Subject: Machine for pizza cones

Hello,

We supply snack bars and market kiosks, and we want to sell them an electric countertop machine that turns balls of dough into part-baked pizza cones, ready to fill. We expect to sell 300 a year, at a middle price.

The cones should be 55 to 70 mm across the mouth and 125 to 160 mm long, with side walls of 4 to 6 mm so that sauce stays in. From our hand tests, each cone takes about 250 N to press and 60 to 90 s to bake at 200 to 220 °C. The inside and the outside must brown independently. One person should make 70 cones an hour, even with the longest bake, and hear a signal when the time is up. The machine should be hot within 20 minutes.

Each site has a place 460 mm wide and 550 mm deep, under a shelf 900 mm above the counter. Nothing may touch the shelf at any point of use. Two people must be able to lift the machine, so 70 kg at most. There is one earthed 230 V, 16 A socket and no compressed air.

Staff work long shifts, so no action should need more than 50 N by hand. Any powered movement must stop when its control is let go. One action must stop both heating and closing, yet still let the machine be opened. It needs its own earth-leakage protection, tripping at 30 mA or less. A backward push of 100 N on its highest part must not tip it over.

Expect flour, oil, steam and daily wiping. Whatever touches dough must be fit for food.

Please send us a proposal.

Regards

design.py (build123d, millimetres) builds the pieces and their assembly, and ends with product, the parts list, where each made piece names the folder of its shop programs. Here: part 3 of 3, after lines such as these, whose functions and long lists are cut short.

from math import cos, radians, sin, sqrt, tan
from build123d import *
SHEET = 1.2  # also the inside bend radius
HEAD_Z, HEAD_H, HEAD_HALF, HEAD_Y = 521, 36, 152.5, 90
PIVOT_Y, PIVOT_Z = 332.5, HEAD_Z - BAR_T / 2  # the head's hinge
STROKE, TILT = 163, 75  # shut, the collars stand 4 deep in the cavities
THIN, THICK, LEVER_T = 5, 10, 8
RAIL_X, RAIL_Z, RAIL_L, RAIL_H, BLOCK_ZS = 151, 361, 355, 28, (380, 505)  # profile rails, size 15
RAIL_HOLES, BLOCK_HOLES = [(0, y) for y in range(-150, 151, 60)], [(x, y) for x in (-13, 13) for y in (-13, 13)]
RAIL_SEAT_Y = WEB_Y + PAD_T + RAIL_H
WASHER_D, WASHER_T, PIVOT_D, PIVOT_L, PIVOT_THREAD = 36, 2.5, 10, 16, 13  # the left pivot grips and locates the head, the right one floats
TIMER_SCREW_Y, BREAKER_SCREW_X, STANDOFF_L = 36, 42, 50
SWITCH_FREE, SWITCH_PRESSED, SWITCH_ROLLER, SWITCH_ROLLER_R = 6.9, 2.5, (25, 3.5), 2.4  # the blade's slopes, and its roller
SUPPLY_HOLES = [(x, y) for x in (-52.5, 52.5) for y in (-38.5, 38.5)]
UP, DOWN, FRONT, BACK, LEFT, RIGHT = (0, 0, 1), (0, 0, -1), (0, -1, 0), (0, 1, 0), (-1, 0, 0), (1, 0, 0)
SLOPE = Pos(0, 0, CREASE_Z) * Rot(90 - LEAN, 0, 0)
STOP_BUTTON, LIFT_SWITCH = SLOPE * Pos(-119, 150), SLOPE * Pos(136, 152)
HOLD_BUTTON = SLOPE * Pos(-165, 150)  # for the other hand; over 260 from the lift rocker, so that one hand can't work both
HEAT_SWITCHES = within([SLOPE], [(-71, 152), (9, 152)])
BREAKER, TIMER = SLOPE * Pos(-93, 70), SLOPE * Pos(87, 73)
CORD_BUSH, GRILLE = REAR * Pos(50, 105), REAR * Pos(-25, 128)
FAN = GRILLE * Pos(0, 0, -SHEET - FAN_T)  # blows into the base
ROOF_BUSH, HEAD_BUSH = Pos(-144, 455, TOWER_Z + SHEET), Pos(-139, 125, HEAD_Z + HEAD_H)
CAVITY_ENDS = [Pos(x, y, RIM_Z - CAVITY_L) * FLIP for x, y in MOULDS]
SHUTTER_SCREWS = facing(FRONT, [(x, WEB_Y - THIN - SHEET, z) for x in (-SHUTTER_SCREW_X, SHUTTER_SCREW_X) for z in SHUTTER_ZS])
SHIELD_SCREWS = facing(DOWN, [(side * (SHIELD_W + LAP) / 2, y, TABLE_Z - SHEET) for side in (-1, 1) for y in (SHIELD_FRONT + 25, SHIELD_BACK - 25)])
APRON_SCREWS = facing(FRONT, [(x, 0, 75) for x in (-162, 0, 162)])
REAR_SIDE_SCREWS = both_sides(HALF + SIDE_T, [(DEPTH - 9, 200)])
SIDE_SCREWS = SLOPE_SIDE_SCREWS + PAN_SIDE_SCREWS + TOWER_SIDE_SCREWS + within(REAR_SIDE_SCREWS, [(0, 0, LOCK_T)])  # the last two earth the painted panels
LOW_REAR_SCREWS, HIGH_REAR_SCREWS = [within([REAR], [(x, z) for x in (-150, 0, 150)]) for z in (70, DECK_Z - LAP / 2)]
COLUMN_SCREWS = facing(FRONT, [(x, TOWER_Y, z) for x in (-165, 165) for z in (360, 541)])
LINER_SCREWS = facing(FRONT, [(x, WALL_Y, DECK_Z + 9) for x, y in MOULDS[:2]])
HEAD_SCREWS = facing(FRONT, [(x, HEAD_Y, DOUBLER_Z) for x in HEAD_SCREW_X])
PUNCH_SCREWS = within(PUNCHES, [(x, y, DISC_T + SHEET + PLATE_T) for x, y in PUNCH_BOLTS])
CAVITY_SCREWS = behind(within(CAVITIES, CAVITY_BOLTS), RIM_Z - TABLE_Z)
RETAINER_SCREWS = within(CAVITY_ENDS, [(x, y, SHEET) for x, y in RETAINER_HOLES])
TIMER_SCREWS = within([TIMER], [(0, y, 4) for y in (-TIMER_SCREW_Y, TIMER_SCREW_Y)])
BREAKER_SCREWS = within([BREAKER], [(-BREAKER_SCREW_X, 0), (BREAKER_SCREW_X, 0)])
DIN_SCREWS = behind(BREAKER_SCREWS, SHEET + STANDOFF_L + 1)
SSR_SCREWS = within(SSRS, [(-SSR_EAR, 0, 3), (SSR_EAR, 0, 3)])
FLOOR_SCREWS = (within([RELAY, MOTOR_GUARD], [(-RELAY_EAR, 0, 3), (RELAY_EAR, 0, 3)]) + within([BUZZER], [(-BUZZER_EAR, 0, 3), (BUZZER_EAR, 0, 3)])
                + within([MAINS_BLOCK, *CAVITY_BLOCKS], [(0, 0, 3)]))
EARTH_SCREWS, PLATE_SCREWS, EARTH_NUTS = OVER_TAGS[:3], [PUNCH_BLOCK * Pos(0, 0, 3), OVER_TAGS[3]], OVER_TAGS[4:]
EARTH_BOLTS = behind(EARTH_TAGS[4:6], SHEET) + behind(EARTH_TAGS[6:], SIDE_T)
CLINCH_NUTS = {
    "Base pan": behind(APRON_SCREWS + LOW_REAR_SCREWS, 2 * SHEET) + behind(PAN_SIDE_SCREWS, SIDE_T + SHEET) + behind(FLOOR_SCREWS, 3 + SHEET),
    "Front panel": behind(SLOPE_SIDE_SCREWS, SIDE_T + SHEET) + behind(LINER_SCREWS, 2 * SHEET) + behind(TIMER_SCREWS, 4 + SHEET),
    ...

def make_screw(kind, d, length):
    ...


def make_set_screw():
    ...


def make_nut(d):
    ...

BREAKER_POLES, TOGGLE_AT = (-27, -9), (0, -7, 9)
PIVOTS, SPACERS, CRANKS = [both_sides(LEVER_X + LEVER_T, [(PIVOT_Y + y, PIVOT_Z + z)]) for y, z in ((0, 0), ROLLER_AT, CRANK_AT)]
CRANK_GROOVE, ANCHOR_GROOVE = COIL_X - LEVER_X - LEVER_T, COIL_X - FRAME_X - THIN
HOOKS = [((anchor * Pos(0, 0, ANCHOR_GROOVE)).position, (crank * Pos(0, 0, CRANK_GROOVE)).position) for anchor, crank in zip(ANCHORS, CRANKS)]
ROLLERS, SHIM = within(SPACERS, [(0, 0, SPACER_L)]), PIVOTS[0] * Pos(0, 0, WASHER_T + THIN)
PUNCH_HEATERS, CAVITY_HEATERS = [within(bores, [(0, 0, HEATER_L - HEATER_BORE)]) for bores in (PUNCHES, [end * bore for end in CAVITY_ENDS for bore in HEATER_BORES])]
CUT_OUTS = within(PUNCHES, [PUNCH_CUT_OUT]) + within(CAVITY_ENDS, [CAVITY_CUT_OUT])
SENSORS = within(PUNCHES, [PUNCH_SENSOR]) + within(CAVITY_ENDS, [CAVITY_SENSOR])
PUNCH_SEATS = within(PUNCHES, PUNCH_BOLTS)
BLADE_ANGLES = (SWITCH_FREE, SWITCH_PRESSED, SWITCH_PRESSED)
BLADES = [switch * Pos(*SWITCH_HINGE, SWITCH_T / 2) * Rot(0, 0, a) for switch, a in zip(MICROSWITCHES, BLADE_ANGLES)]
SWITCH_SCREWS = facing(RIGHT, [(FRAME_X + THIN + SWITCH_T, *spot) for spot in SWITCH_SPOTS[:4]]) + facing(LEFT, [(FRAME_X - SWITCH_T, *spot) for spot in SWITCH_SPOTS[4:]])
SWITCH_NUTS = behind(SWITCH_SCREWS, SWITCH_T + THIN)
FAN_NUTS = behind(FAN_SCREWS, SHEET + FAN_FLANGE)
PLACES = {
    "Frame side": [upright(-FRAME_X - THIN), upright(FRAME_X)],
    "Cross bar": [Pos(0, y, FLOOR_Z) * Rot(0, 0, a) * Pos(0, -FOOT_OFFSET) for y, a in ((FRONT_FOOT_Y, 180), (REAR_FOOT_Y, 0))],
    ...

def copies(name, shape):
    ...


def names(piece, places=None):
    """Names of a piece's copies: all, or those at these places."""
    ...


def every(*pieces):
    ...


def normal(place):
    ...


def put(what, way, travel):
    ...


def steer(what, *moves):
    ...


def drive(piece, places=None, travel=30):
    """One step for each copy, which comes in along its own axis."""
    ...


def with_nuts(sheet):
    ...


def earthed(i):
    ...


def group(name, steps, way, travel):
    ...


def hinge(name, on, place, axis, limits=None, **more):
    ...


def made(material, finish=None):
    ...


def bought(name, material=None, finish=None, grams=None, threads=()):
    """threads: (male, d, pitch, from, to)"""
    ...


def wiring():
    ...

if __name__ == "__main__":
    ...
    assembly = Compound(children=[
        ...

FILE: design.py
        *copies("Level screw", make_set_screw()),  # Level screw
        *copies("Stop screw", make_set_screw()),  # Stop screw
        *copies("Foot screw", make_screw("ISO4762", 6, 16)),  # Foot screw
        *copies("Hinge screw", make_screw("ISO4762", 8, 25)),  # Hinge screw
        *copies("Supply screw", make_screw("ISO7045", 3, 3)),  # Supply screw
        *copies("Switch screw", make_screw("ISO7380", 3, 18)),  # Switch screw
        *copies("Pan screw", make_screw("ISO7045", 4, 8)),  # Pan screw
        *copies("Switch nut", make_nut(3)),  # Switch nut
        *copies("Nut", make_nut(4)),  # Nut
        *copies("Level nut", make_nut(6)),  # Level nut
        *copies("Stop nut", make_nut(6)),  # Stop nut
    ])

    STAINLESS, FRAME_STEEL = made("stainless steel 304"), made("mild steel S235", "zinc steel")
    MOULD_ALLOY, HANDLE_ALLOY = made("aluminium 6061-T6", "polished aluminium"), made("aluminium 6061-T6", "aluminium")
    made_pieces = {
        **dict.fromkeys(["Front panel", "Base pan", "Rear cover", "Tower shell", "Tower roof", "Tower liner", "Left shutter", "Right shutter", "Head tray", "Head cover",
                         "Heater retainer", "Lock lever", "Hinge bar", "Head arm", "Handle doubler"], STAINLESS),
        **dict.fromkeys(["Side panel", "Right side panel"], made("steel DC01", "black paint")),
        **dict.fromkeys(["Frame side", "Cross bar", "Stop bar", "Top bar", "Lug", "Table", "Rail bar", "Carriage", "Carriage lug", "Block pad", "Striker"], FRAME_STEEL),
        "Track": made("wear steel 450 HB", "blackened steel"), "Balance spring": made("spring steel", "steel"), "Heat shield": made("aluminium 5052-H32", "aluminium"),
        "Head plate": made("aluminium 6061-T6"), "Punch": MOULD_ALLOY, "Cavity": MOULD_ALLOY,
        "Handle post": HANDLE_ALLOY, "Handle bar": HANDLE_ALLOY, "Friction washer": made("phenolic laminate", "brown plastic"), "Punch disc": made("PTFE", "black plastic"),
    }
    RAIL = f"profile rail 15, {RAIL_L} long, with two standard carriages of 11.4 kN"
    ACTUATOR = "electric linear actuator 24 V, 1500 N, 6 mm/s, stroke 200, self-locking, with end switches"
    ROLLER = "yoke track roller 6 x 19 x 12, on needles, sealed"
    AXIAL_FAN = "axial fan 80 x 80 x 25, 24 V 2.4 W, 64 m3/h"
    HEAT_SWITCH = "green lit rocker switch, 2-pole, 230 V 16 A, for a cut-out 22 x 28.5"
    LIFT_ROCKER_SWITCH = "up/down rocker switch 40 x 21, two changeover contacts, springs back to off, 24 V 10 A"
    STOP = "emergency stop button 16 mm, 23 mm head, twist release, 2 NC"
    HOLD = "flush push button 16 mm, 24 mm collar, springs back to off, 1 NO, 24 V DC 5 A"
    RCBO = "earth-leakage circuit breaker (RCBO), 2-pole, 230 V, C16, 30 mA"
    DIAL_TIMER = "on-delay dial timer 24 V 2 W, 0 to 180 s, with socket and flush frame"
    CONTROLLER = "temperature controller 48 x 48, 230 V 5 W, type K input, 12 V output, with its fixing frame"
    MICROSWITCH = "V3 microswitch with a 25 mm roller lever, changeover, 250 V 10 A"
    bought_pieces = {
        "Foot": bought("rubber foot 38 x 25, screw hole M6, 36 kg", "rubber", "black rubber", 26),
        "Rim seal": bought("heat-stabilised silicone O-ring 109 x 2, food grade, to 260 C", "silicone", "grey rubber", 1.3),
        "Punch seat": bought("mica laminate washer 12 x 5.3 x 3", "mica laminate", "grey plastic", 0.6),
        "Cavity seat": bought("mica laminate washer 12 x 5.3 x 2", "mica laminate", "grey plastic", 0.4),
        "Lagging": bought("rock wool insulation, 80 kg/m3, to 650 C", "rock wool", "#c9b98a plastic", 460),
        "Rail": bought(RAIL, "bearing steel", "ground steel", 515),
        "Rail block": bought(RAIL, "bearing steel", "ground steel", 180, [(False, 4, 0.7, (x, y, RAIL_H), (x, y, RAIL_H - 5)) for x, y in BLOCK_HOLES]),
        **{name: bought(f"grooved anchor post for tension springs, M6, 10 x {groove + 7:g}", "steel", "zinc steel", grams, [(True, 6, 1, (0, 0, 0), (0, 0, -thread))])
           for name, groove, thread, grams in (("Lever anchor", CRANK_GROOVE, LEVER_T, 15), ("Carriage anchor", ANCHOR_GROOVE, THIN, 10))},
        "Actuator": bought(ACTUATOR, "aluminium and zinc", "aluminium", 820),
        "Actuator rod": bought(ACTUATOR, "stainless steel", "chrome", 400),
        "Clevis pin": bought("clevis pin 6 x 35 with clip groove", "steel", "zinc steel", 9),
        "Pin clip": bought("DIN6799 4"),
        "Pivot screw": bought("shoulder screw 10 x 16, M8, ISO 7379, 12.9", "alloy steel 12.9", "blackened steel", 24, [(True, 8, 1.25, (0, 0, 0), (0, 0, -PIVOT_THREAD))]),
        "Disc spring": bought("disc spring 20 x 10.2 x 1.1, 1.55 high when free, 1350 N as fitted", "spring steel", "blackened steel", 2),
        "Shim": bought("shim ring 10 x 16 x 1, steel, DIN 988", "steel", "steel", 1),
        "Roller spacer": bought("steel spacer 12 x 6.2 x 4", "steel", "zinc steel", 2.6),
        "Roller hub": bought(ROLLER, "bearing steel", "ground steel", 6),
        "Roller": bought(ROLLER, "bearing steel", "ground steel", 15),
        "Heater": bought("cartridge heater 230 V 200 W, 8 dia. x 80, with glass-fibre leads", "stainless steel 304", "stainless steel 304", 20),
        "Cut-out": bought("ceramic bimetal thermal cut-out on an M4 stud, opens at 240 C, closes again at 210 C, 10 A", "steatite ceramic", "white ceramic", 8, [(True, 4, 0.7, (0, 0, 0), (0, 0, -6))]),
        "Thermocouple": bought("screw-in thermocouple, type K, M4, insulated junction", "stainless steel 304", "stainless steel 304", 5, [(True, 4, 0.7, (0, 0, 0), (0, 0, -8))]),
        "Heat switch": bought(HEAT_SWITCH, "pa66", "black plastic", 11),
        "Heat rocker": bought(HEAT_SWITCH, "pc", "#0c7a4c plastic", 4),
        "Lift switch": bought(LIFT_ROCKER_SWITCH, "pa66", "black plastic", 12),
        "Lift rocker": bought(LIFT_ROCKER_SWITCH, "pa66", "black plastic", 3),
        "Stop button": bought(STOP, "pa6", "black plastic", 10, [(True, 16, 1, (0, 0, -9.5), (0, 0, 0))]),
        "Stop button head": bought(STOP, "pa6", "red plastic", 4),
        "Stop button nut": bought(STOP, "pa6", "grey plastic", 1, [(False, 16, 1, (0, 0, -SHEET - 4), (0, 0, -SHEET))]),
        "Hold button": bought(HOLD, "pa6", "black plastic", 11, [(True, 16, 1, (0, 0, -9.5), (0, 0, 0))]),
        "Hold button cap": bought(HOLD, "pa6", "white plastic", 1),
        "Hold button nut": bought(HOLD, "pa6", "grey plastic", 1, [(False, 16, 1, (0, 0, -SHEET - 4), (0, 0, -SHEET))]),
        "Breaker": bought(RCBO, "pa6", "#dedcd2 plastic", 330),
        "Breaker toggle": bought(RCBO, "pa6", "black plastic", 5),
        "Breaker keys": bought(RCBO, "pa6", "black plastic", 1),
        "DIN rail": bought("mounting rail EN 60715 35 x 7.5, 100 long", "zinc steel", "zinc steel", 35),
        "Standoff": bought("brass hexagon spacer 50 long, tapped M4 at both ends", "brass", "brass", 16,
                           [(False, 4, 0.7, (0, 0, z), (0, 0, z + 10)) for z in (0, STANDOFF_L - 10)]),
        "Timer frame": bought(DIAL_TIMER, "abs", "#b9b09a plastic", 14),
        "Timer": bought(DIAL_TIMER, "abs", "#7d7a68 plastic", 130),
        "Timer dial": bought(DIAL_TIMER, "pc", "#3a3a3c plastic", 5),
        "Timer dial cap": bought(DIAL_TIMER, "aluminium", "aluminium", 1),
        "Controller": bought(CONTROLLER, "abs", "black plastic", 117),
        "Controller clamp": bought(CONTROLLER, "abs", "grey plastic", 6),
        "Heater relay": bought("solid state relay 25 A, 24 to 380 V AC, control 3 to 32 V DC", "potted plastic", "white plastic", 103),
        "Main relay": bought("flange-mounted power relay, 2-pole, 30 A, coil 230 V", "pbt", "black plastic", 85),
        "Buzzer": bought("buzzer 24 V 1 W", "pbt", "black plastic", 20),
        "Power supply": bought("enclosed power supply 24 V 108 W, 4.5 A, 129 x 97 x 30", "aluminium", "aluminium", 340, [(False, 3, 0.5, (x, y, 0), (x, y, 2.5)) for x, y in SUPPLY_HOLES]),
        "Motor guard": bought("over-current cut-out for a 24 V actuator, set to 1.5 A drawing in and 0.6 A running out, resets on reversal", "abs", "black plastic", 40),
        "Fan": bought(AXIAL_FAN, "pbt", "black plastic", 44),
        "Fan rotor": bought(AXIAL_FAN, "pbt", "dark grey plastic", 30),
        "Terminal block": bought("porcelain terminal block, 2 poles, 6 mm2, 450 V, 41 A", "ceramic", "white ceramic", 18),
        "Microswitch": bought(MICROSWITCH, "pbt", "black plastic", 6),
        "Microswitch blade": bought(MICROSWITCH, "stainless steel 304", "stainless steel 304", 0.5),
        "Earth tag": bought("earth ring terminal M4", "copper", "tin", 0.6),
        "Lock washer": bought("toothed lock washer DIN 6797 A for M4", "spring steel", "zinc steel", 0.14),
        "Spring washer": bought("conical spring washer DIN 6796 for M5, 11 x 5.3 x 1.2", "spring steel", "zinc steel", 0.7),
        "Insulating washer": bought("mica laminate washer 16 x 6.4 x 2", "mica laminate", "grey plastic", 0.7),
        "Cord bush": bought("snap-in strain relief bushing, hole 15.9 x 14.3, round cord 9.2", "pa6", "black plastic", 3),
        "Mains plug": bought("mains plug CEE 7/7, 16 A, on a cord 3 x 1.5 mm2", "pvc", "black plastic", 45),
        "Clinch nut": bought("CLINCH M4", "hardened stainless steel A286", "hardened stainless steel"),  # type SP-M4-1, harder than the 304 that it is pressed into
        **{name: bought(size, finish="stainless steel 304") for name, size in {
            "Cover screw": "ISO7380 M4x8", "Fan screw": "ISO7380 M4x10", "Deck screw": "ISO7380 M4x10", "Bar screw": "ISO7380 M4x45",
            "Handle screw": "ISO7380 M6x20", "Mould screw": "ISO4762 M5x25", "Cavity screw": "ISO4762 M5x22", "Arm screw": "ISO4762 M5x22",
            "Foot screw": "ISO4762 M6x16", "Hinge screw": "ISO4762 M8x25",
            "Supply screw": "ISO7045 M3x3", "Switch screw": "ISO7380 M3x18", "Pan screw": "ISO7045 M4x8",
            "Switch nut": "ISO4032 M3", "Nut": "ISO4032 M4"}.items()},
        **{name: bought(size, finish="zinc steel") for name, size in {  # high-tensile
            "Block screw": "ISO4762 M4x14", "Rail screw": "ISO4762 M4x16", "Post screw": "ISO4762 M6x16", "Track screw": "ISO4762 M5x10", "Roller screw": "ISO4762 M6x25",
            "Level screw": "ISO4026 M6x30", "Level nut": "ISO4032 M6", "Stop screw": "ISO4026 M6x30", "Stop nut": "ISO4032 M6"}.items()},
    }

    PANEL_OUT, PANEL_IN = normal(SLOPE), -normal(SLOPE)
    pan_steps = [
        *with_nuts("Base pan"),
        put(["Main relay-1", "Motor guard-1", "Buzzer-1", "Power supply-1", *names("Terminal block")[:3]], UP, 80),
        *drive("Pan screw", FLOOR_SCREWS), *drive("Supply screw"),
        *drive("Cover screw", EARTH_BOLTS[:1]), *earthed(4), *drive("Nut", EARTH_NUTS[:1])]
    carriage_steps = [
        {"put": ["Carriage-1"]}, put(every("Carriage lug", "Block pad"), BACK, 20), put("Striker-1", RIGHT, 20),
        *drive("Level screw", travel=35), *drive("Level nut"), *drive("Carriage anchor")]
    rail_steps = []
    for i in (1, 2):  # the blocks are slid aside for the screws under them
        blocks, screws = names("Rail block")[2 * i - 2:2 * i], PLACES["Rail screw"][6 * i - 6:6 * i]
        covered = [screw for screw in screws if any(abs(screw.position.Z - z) < 35 for z in BLOCK_ZS)]
        rail_steps.append([
            {"put": [f"Rail bar-{i}"]}, put([f"Rail-{i}", *blocks], FRONT, 30), *drive("Rail screw", [screw for screw in screws if screw not in covered]),
            {**put(names("Rail screw", covered), FRONT, 30), "aside": dict.fromkeys(blocks, (0, 0, -35))}])
    frame_steps = [
        {"put": ["Frame side-1"]}, put(every("Cross bar", "Stop bar", "Top bar"), RIGHT, 20), put("Frame side-2", RIGHT, 20),
        put("Table-1", FRONT, 300), put(every("Lug"), BACK, 60), *drive("Stop screw", travel=35), *drive("Stop nut"),
        *drive("Heater relay"), *earthed(0), *earthed(1), *earthed(2), *drive("Pan screw", SSR_SCREWS + EARTH_SCREWS),
        *[put([f"Microswitch-{i}", f"Microswitch blade-{i}"], RIGHT, 20) for i in (1, 2)],
        *drive("Switch screw", SWITCH_SCREWS[:4]), *drive("Switch nut", SWITCH_NUTS[:4], 4),
        *[step for i, steps in enumerate(rail_steps, 1) for step in group(f"rail {i}", steps, BACK, 70)], *drive("Post screw"),  # tightened once the carriage has run
        *group("carriage", carriage_steps, FRONT, 450), *drive("Block screw"),
        put(["Microswitch-3", "Microswitch blade-3"], LEFT, 30), *drive("Switch screw", SWITCH_SCREWS[4:]), *drive("Switch nut", SWITCH_NUTS[4:], 4),
        put(every("Left shutter", "Right shutter"), FRONT, 400), *drive("Cover screw", SHUTTER_SCREWS),
        put(every("Actuator", "Actuator rod"), BACK, 120), steer(every("Clevis pin"), (45, 0, 0), (0, 60, 0)), put(every("Pin clip"), BACK, 20),
        put("Track-1", LEFT, 20), put("Track-2", RIGHT, 20), *drive("Track screw")]
    rear_steps = [
        *with_nuts("Rear cover"), *drive("Cord bush", [CORD_BUSH]),
        put(every("Fan", "Fan rotor"), FRONT, 20), *drive("Fan screw"), *drive("Nut", FAN_NUTS, 6),
        *drive("Cover screw", EARTH_BOLTS[1:2]), *earthed(5), *drive("Nut", EARTH_NUTS[1:2])]
    side_steps = [{"put": ["Right side panel-1"]}, *drive("Cover screw", EARTH_BOLTS[2:]), *earthed(6), *drive("Nut", EARTH_NUTS[2:])]
    breaker_steps = [
        {"put": every("Breaker", "Breaker toggle", "Breaker keys")}, put("DIN rail-1", RIGHT, 100),
        put(every("Standoff"), PANEL_OUT, 80), *drive("Pan screw", DIN_SCREWS)]
    panel_steps = [
        *with_nuts("Front panel"),
        *[put([f"Heat switch-{i}", f"Heat rocker-{i}"], PANEL_OUT, 40) for i in (1, 2)], put(every("Lift switch", "Lift rocker"), PANEL_OUT, 40),
        put(every("Stop button", "Stop button head"), PANEL_OUT, 45), put("Stop button nut-1", PANEL_IN, 40),
        put(every("Hold button", "Hold button cap"), PANEL_OUT, 45), put("Hold button nut-1", PANEL_IN, 40),
        *group("breaker", breaker_steps, PANEL_IN, 40), *drive("Pan screw", BREAKER_SCREWS)]
    cavity_steps = [[
        {"put": [f"Cavity-{i + 1}"]}, put(f"Rim seal-{i + 1}", DOWN, 150), *drive("Heater", CAVITY_HEATERS[2 * i:2 * i + 2], 90), *drive("Heater retainer", [end]),
        *drive("Pan screw", RETAINER_SCREWS[2 * i:2 * i + 2]), *drive("Cut-out", [CUT_OUTS[4 + i]]), *drive("Thermocouple", [SENSORS[4 + i]])]
        for i, end in enumerate(CAVITY_ENDS)]
    punch_steps = [[
        {"put": [f"Punch-{i + 1}"]}, *drive("Heater", [heater], 90), *drive("Cut-out", [CUT_OUTS[i]]), *drive("Thermocouple", [SENSORS[i]]),
        put(f"Punch disc-{i + 1}", UP, 30), *drive("Punch seat", PUNCH_SEATS[3 * i:3 * i + 3])]
        for i, heater in enumerate(PUNCH_HEATERS)]
    head_steps = [
        {"put": ["Head tray-1"]}, put("Handle doubler-1", UP, 40), *drive("Insulating washer"),
        *group("handle", [{"put": ["Handle bar-1"]}, put("Handle post-1", LEFT, 20), put("Handle post-2", RIGHT, 20)], FRONT, 20),
        *drive("Handle screw"), put("Head plate-1", UP, 50),
        *[step for i, steps in enumerate(punch_steps, 1) for step in group(f"punch {i}", steps, DOWN, 30)],
        *drive("Spring washer", PUNCH_SCREWS), *drive("Mould screw"),
        put("Terminal block-4", UP, 30), *earthed(3), *drive("Pan screw", PLATE_SCREWS)]

    SWITCHES = ("bottom switch", "top switch", "level switch")
    product = {
        "name": "Four-cone pizza cone press",
        "yearly": 300,
        "pieces": {**{name: {"folder": name.lower().replace(" ", "_"), **entry} for name, entry in made_pieces.items()}, **bought_pieces},
        "bodies": {
            "frame": ["Base pan-1"],
            # the friction washer may slip on either face
            "lift": every("Carriage", "Carriage lug", "Block pad", "Striker", "Rail block", "Block screw", "Level screw", "Level nut", "Actuator rod", "Friction washer",
                          "Left shutter", "Right shutter", "Carriage anchor", "Balance spring")
            + names("Cover screw", SHUTTER_SCREWS) + names("Switch screw", SWITCH_SCREWS[4:]) + names("Switch nut", SWITCH_NUTS[4:]) + ["Clevis pin-2", "Pin clip-2", "Microswitch-3"],
            "head": every("Hinge bar", "Head arm", "Lock lever", "Pivot screw", "Shim", "Disc spring", "Lever anchor", "Roller spacer", "Roller hub", "Roller screw",
                          "Head tray", "Head cover", "Head plate", "Punch", "Punch disc", "Punch seat", "Mould screw", "Handle post", "Handle bar", "Handle doubler",
                          "Handle screw", "Insulating washer", "Hinge screw", "Arm screw", "Bar screw")
            + names("Heater", PUNCH_HEATERS) + names("Spring washer", PUNCH_SCREWS) + names("Cover screw", HEAD_SCREWS)
            + names("Pan screw", PLATE_SCREWS) + names("Clinch nut", CLINCH_NUTS["Head cover"]) + names("Cut-out")[:4] + names("Thermocouple")[:4]
            + ["Terminal block-4", "Earth tag-4", "Lock washer-4", "Cord bush-3"],
            "left roller": ["Roller-1"], "right roller": ["Roller-2"], "fan": ["Fan rotor-1"],
            **{switch: [blade] for switch, blade in zip(SWITCHES, names("Microswitch blade"))},
            "upper heat": ["Heat rocker-1"], "lower heat": ["Heat rocker-2"], "up down": ["Lift rocker-1"],
            "stop": ["Stop button head-1"], "hold": ["Hold button cap-1"], "breaker": ["Breaker toggle-1"], "dial": every("Timer dial", "Timer dial cap"),
        },
        "joins": [
            # MIG fillets on frame and carriage (the lugs on their outer sides), TIG on the stainless pieces
            *[[side, member, "weld"] for side in names("Frame side") for member in every("Cross bar", "Stop bar", "Top bar", "Table")],
            *[[lug, "Cross bar-2", "weld"] for lug in names("Lug")],
            *[[piece, "Carriage-1", "weld"] for piece in every("Carriage lug", "Block pad", "Striker")],
            *[[piece, "Hinge bar-1", "weld"] for piece in every("Head arm", "Lock lever")],
            ["Tower roof-1", "Tower shell-1", "weld"],
            # the nuts are clinched: the sheet flows into their undercut
            *[[nut, f"{sheet}-1", "press"] for sheet, places in CLINCH_NUTS.items() for nut in names("Clinch nut", places)],
            *[[switch, "Front panel-1", "snap"] for switch in every("Heat switch", "Lift switch")],
            *[[clamp, controller, "snap"] for clamp, controller in zip(names("Controller clamp"), names("Controller"))],
            *[[bush, sheet, "snap"] for bush, sheet in zip(names("Cord bush"), every("Rear cover", "Tower roof", "Head cover"))],
        ],

        "joints": [
            # the limit switches cut the motor just before the stops; if one fails, the stop takes the load and the motor guard trips
            {"name": "lift", "type": "slide", "on": "frame", "moves": "lift", "at": (0, RAIL_SEAT_Y - RAIL_H / 2, PIVOT_Z), "axis": DOWN, "range": [0, STROKE],
             "holds_by": ["Actuator-1", "Actuator rod-1"]},
            hinge("head", "lift", PIVOTS[0], LEFT, [0, TILT], holds_by=["Friction washer-1", "Lock lever-1"]),
            hinge("left roller", "head", ROLLERS[0], RIGHT), hinge("right roller", "head", ROLLERS[1], RIGHT),
            *[hinge(switch, body, blade, -normal(blade), [angle - SWITCH_FREE, angle - 0.1])
              for switch, body, blade, angle in zip(SWITCHES, ("frame", "frame", "lift"), BLADES, BLADE_ANGLES)],
            hinge("fan", "frame", FAN, BACK),
            hinge("upper heat", "frame", HEAT_SWITCHES[0], RIGHT, [0, 16]), hinge("lower heat", "frame", HEAT_SWITCHES[1], RIGHT, [0, 16]),
            hinge("up down", "frame", LIFT_SWITCH, RIGHT, [-8, 8]),
            hinge("breaker", "frame", BREAKER * Pos(*TOGGLE_AT), RIGHT, [0, 60]),
            hinge("dial", "frame", TIMER, PANEL_IN, [0, 300]),
            # the stop button also turns, to let go
            {"name": "stop", "type": "slide", "on": "frame", "moves": "stop", "at": STOP_BUTTON.position, "axis": PANEL_IN, "range": [0, 4]},
            {"name": "hold", "type": "slide", "on": "frame", "moves": "hold", "at": HOLD_BUTTON.position, "axis": PANEL_IN, "range": [0, 2]},
        ],
        "stops": [{"joint": joint, "at": at, "between": pair} for joint, at, pair in (
            ("lift", 0, ["Carriage-1", "Top bar-1"]), ("lift", STROKE, ["Carriage-1", "Stop screw-1"]),
            ("head", 0, ["Lock lever-1", "Level screw-1"]), ("head", TILT, ["Lever anchor-1", "Carriage-1"]))],
        "springs": [{"copy": spring, "from": ["lift", low], "to": ["head", high]} for spring, (low, high) in zip(names("Balance spring"), HOOKS)],
        "followers": [{"joint": switch, "between": [blade, cam], "toward": -1}
                      for switch, blade, cam in zip(SWITCHES, names("Microswitch blade"), ("Striker-1", "Striker-1", "Lock lever-2"))],
        "cables": wiring(),
        # Frame and carriage are plated between welding and fitting, and the wiring goes in before the covers
        # The screws of hinge, rollers, tracks, rails and switches go in with threadlocker
        # The deck's screws and side edges and the liner's foot are bedded in food-grade silicone
        # Before the tower goes on, the head is levelled, the punches are centred in the hot cavities on sleeves, and stops, tracks and switches are set
        "order": [
            *frame_steps, *group("front", panel_steps, FRONT, 400), *drive("Deck screw"),
            *group("liner", with_nuts("Tower liner"), UP, 240), *drive("Cover screw", LINER_SCREWS), put(every("Cavity seat"), UP, 20),
            *[step for i, steps in enumerate(cavity_steps, 1) for step in group(f"cavity {i}", steps, UP, 180)],
            *drive("Spring washer", CAVITY_SCREWS), *drive("Cavity screw"),
            *group("shield", [{"put": ["Heat shield-1"]}, put("Lagging-1", UP, 140)], DOWN, 300), *drive("Cover screw", SHIELD_SCREWS),
            put(every("Timer frame", "Timer", "Timer dial", "Timer dial cap"), PANEL_OUT, 85), *drive("Pan screw", TIMER_SCREWS),
            *group("pan", pan_steps, DOWN, 80), put(every("Foot"), DOWN, 20), *drive("Foot screw"), *drive("Cover screw", APRON_SCREWS),
            *group("hinge", [{"put": ["Hinge bar-1"]}, put(every("Head arm"), FRONT, 20), put("Lock lever-1", LEFT, 20), put("Lock lever-2", RIGHT, 20)], UP, 200),
            put("Friction washer-1", UP, 60), put("Shim-1", LEFT, 20), *[put(spring, LEFT, 20) for spring in names("Disc spring")], *drive("Pivot screw", travel=35),
            *drive("Roller spacer"), put(["Roller hub-1", "Roller-1"], LEFT, 30), put(["Roller hub-2", "Roller-2"], RIGHT, 30), *drive("Roller screw"),
            *group("head", head_steps, UP, 200), *drive("Hinge screw"), *drive("Arm screw"),
            *drive("Lever anchor"), put("Balance spring-1", LEFT, 30), put("Balance spring-2", RIGHT, 30),
            *group("cover", [*with_nuts("Head cover"), *drive("Cord bush", [HEAD_BUSH])], UP, 60), *drive("Cover screw", HEAD_SCREWS), *drive("Bar screw", travel=50),
            *group("tower", [*with_nuts("Tower shell")[:1], put("Tower roof-1", UP, 20), *with_nuts("Tower shell")[1:], *drive("Cord bush", [ROOF_BUSH])], UP, 260),
            *drive("Cover screw", COLUMN_SCREWS),
            put("Side panel-1", LEFT, 20), *group("side", side_steps, RIGHT, 20), *drive("Cover screw", SIDE_SCREWS[:-2]),
            *drive("Controller", travel=100), steer(every("Controller clamp"), (-100, 0, 0), (0, 400, 0)),
            *group("rear", rear_steps, BACK, 40), *drive("Cover screw", LOW_REAR_SCREWS + HIGH_REAR_SCREWS),
            *drive("Lock washer", REAR_SIDE_SCREWS), *drive("Cover screw", SIDE_SCREWS[-2:]), put("Mains plug-1", UP, 20),
        ],
        "spec": {
            "volts": 230, "watts": 2460, "size": [414, None, HEAD_Z + HEAD_H],
            "hot": dict.fromkeys(every("Heater", "Punch", "Cavity"), 220) | dict.fromkeys(names("Heater relay"), 55),  # a heater's core is hotter
            "work": [{"drive": "lift", "by": "motor", "out": "lift", "travel": STROKE, "newtons": 1000, "rated": 1500}],
            "loads": [{"joint": "lift", "newtons": 1500}, {"on": "Cavity-1", "newtons": 1500, "way": DOWN}],
        },
        "show": [
            {"move": {"dial": 150, "up down": 8, "hold": 2}, "seconds": 0.5}, {"move": {"lift": STROKE}, "seconds": 1.5}, {"move": {"up down": 0, "hold": 0}, "seconds": 0.3},
            {"move": {"up down": -8, "hold": 2}, "seconds": 0.5}, {"move": {"lift": 0}, "seconds": 1.5},
            {"move": {"up down": 0, "hold": 0, "head": TILT}, "seconds": 1.2}, {"move": {"head": 0}, "seconds": 1},
        ],
    }
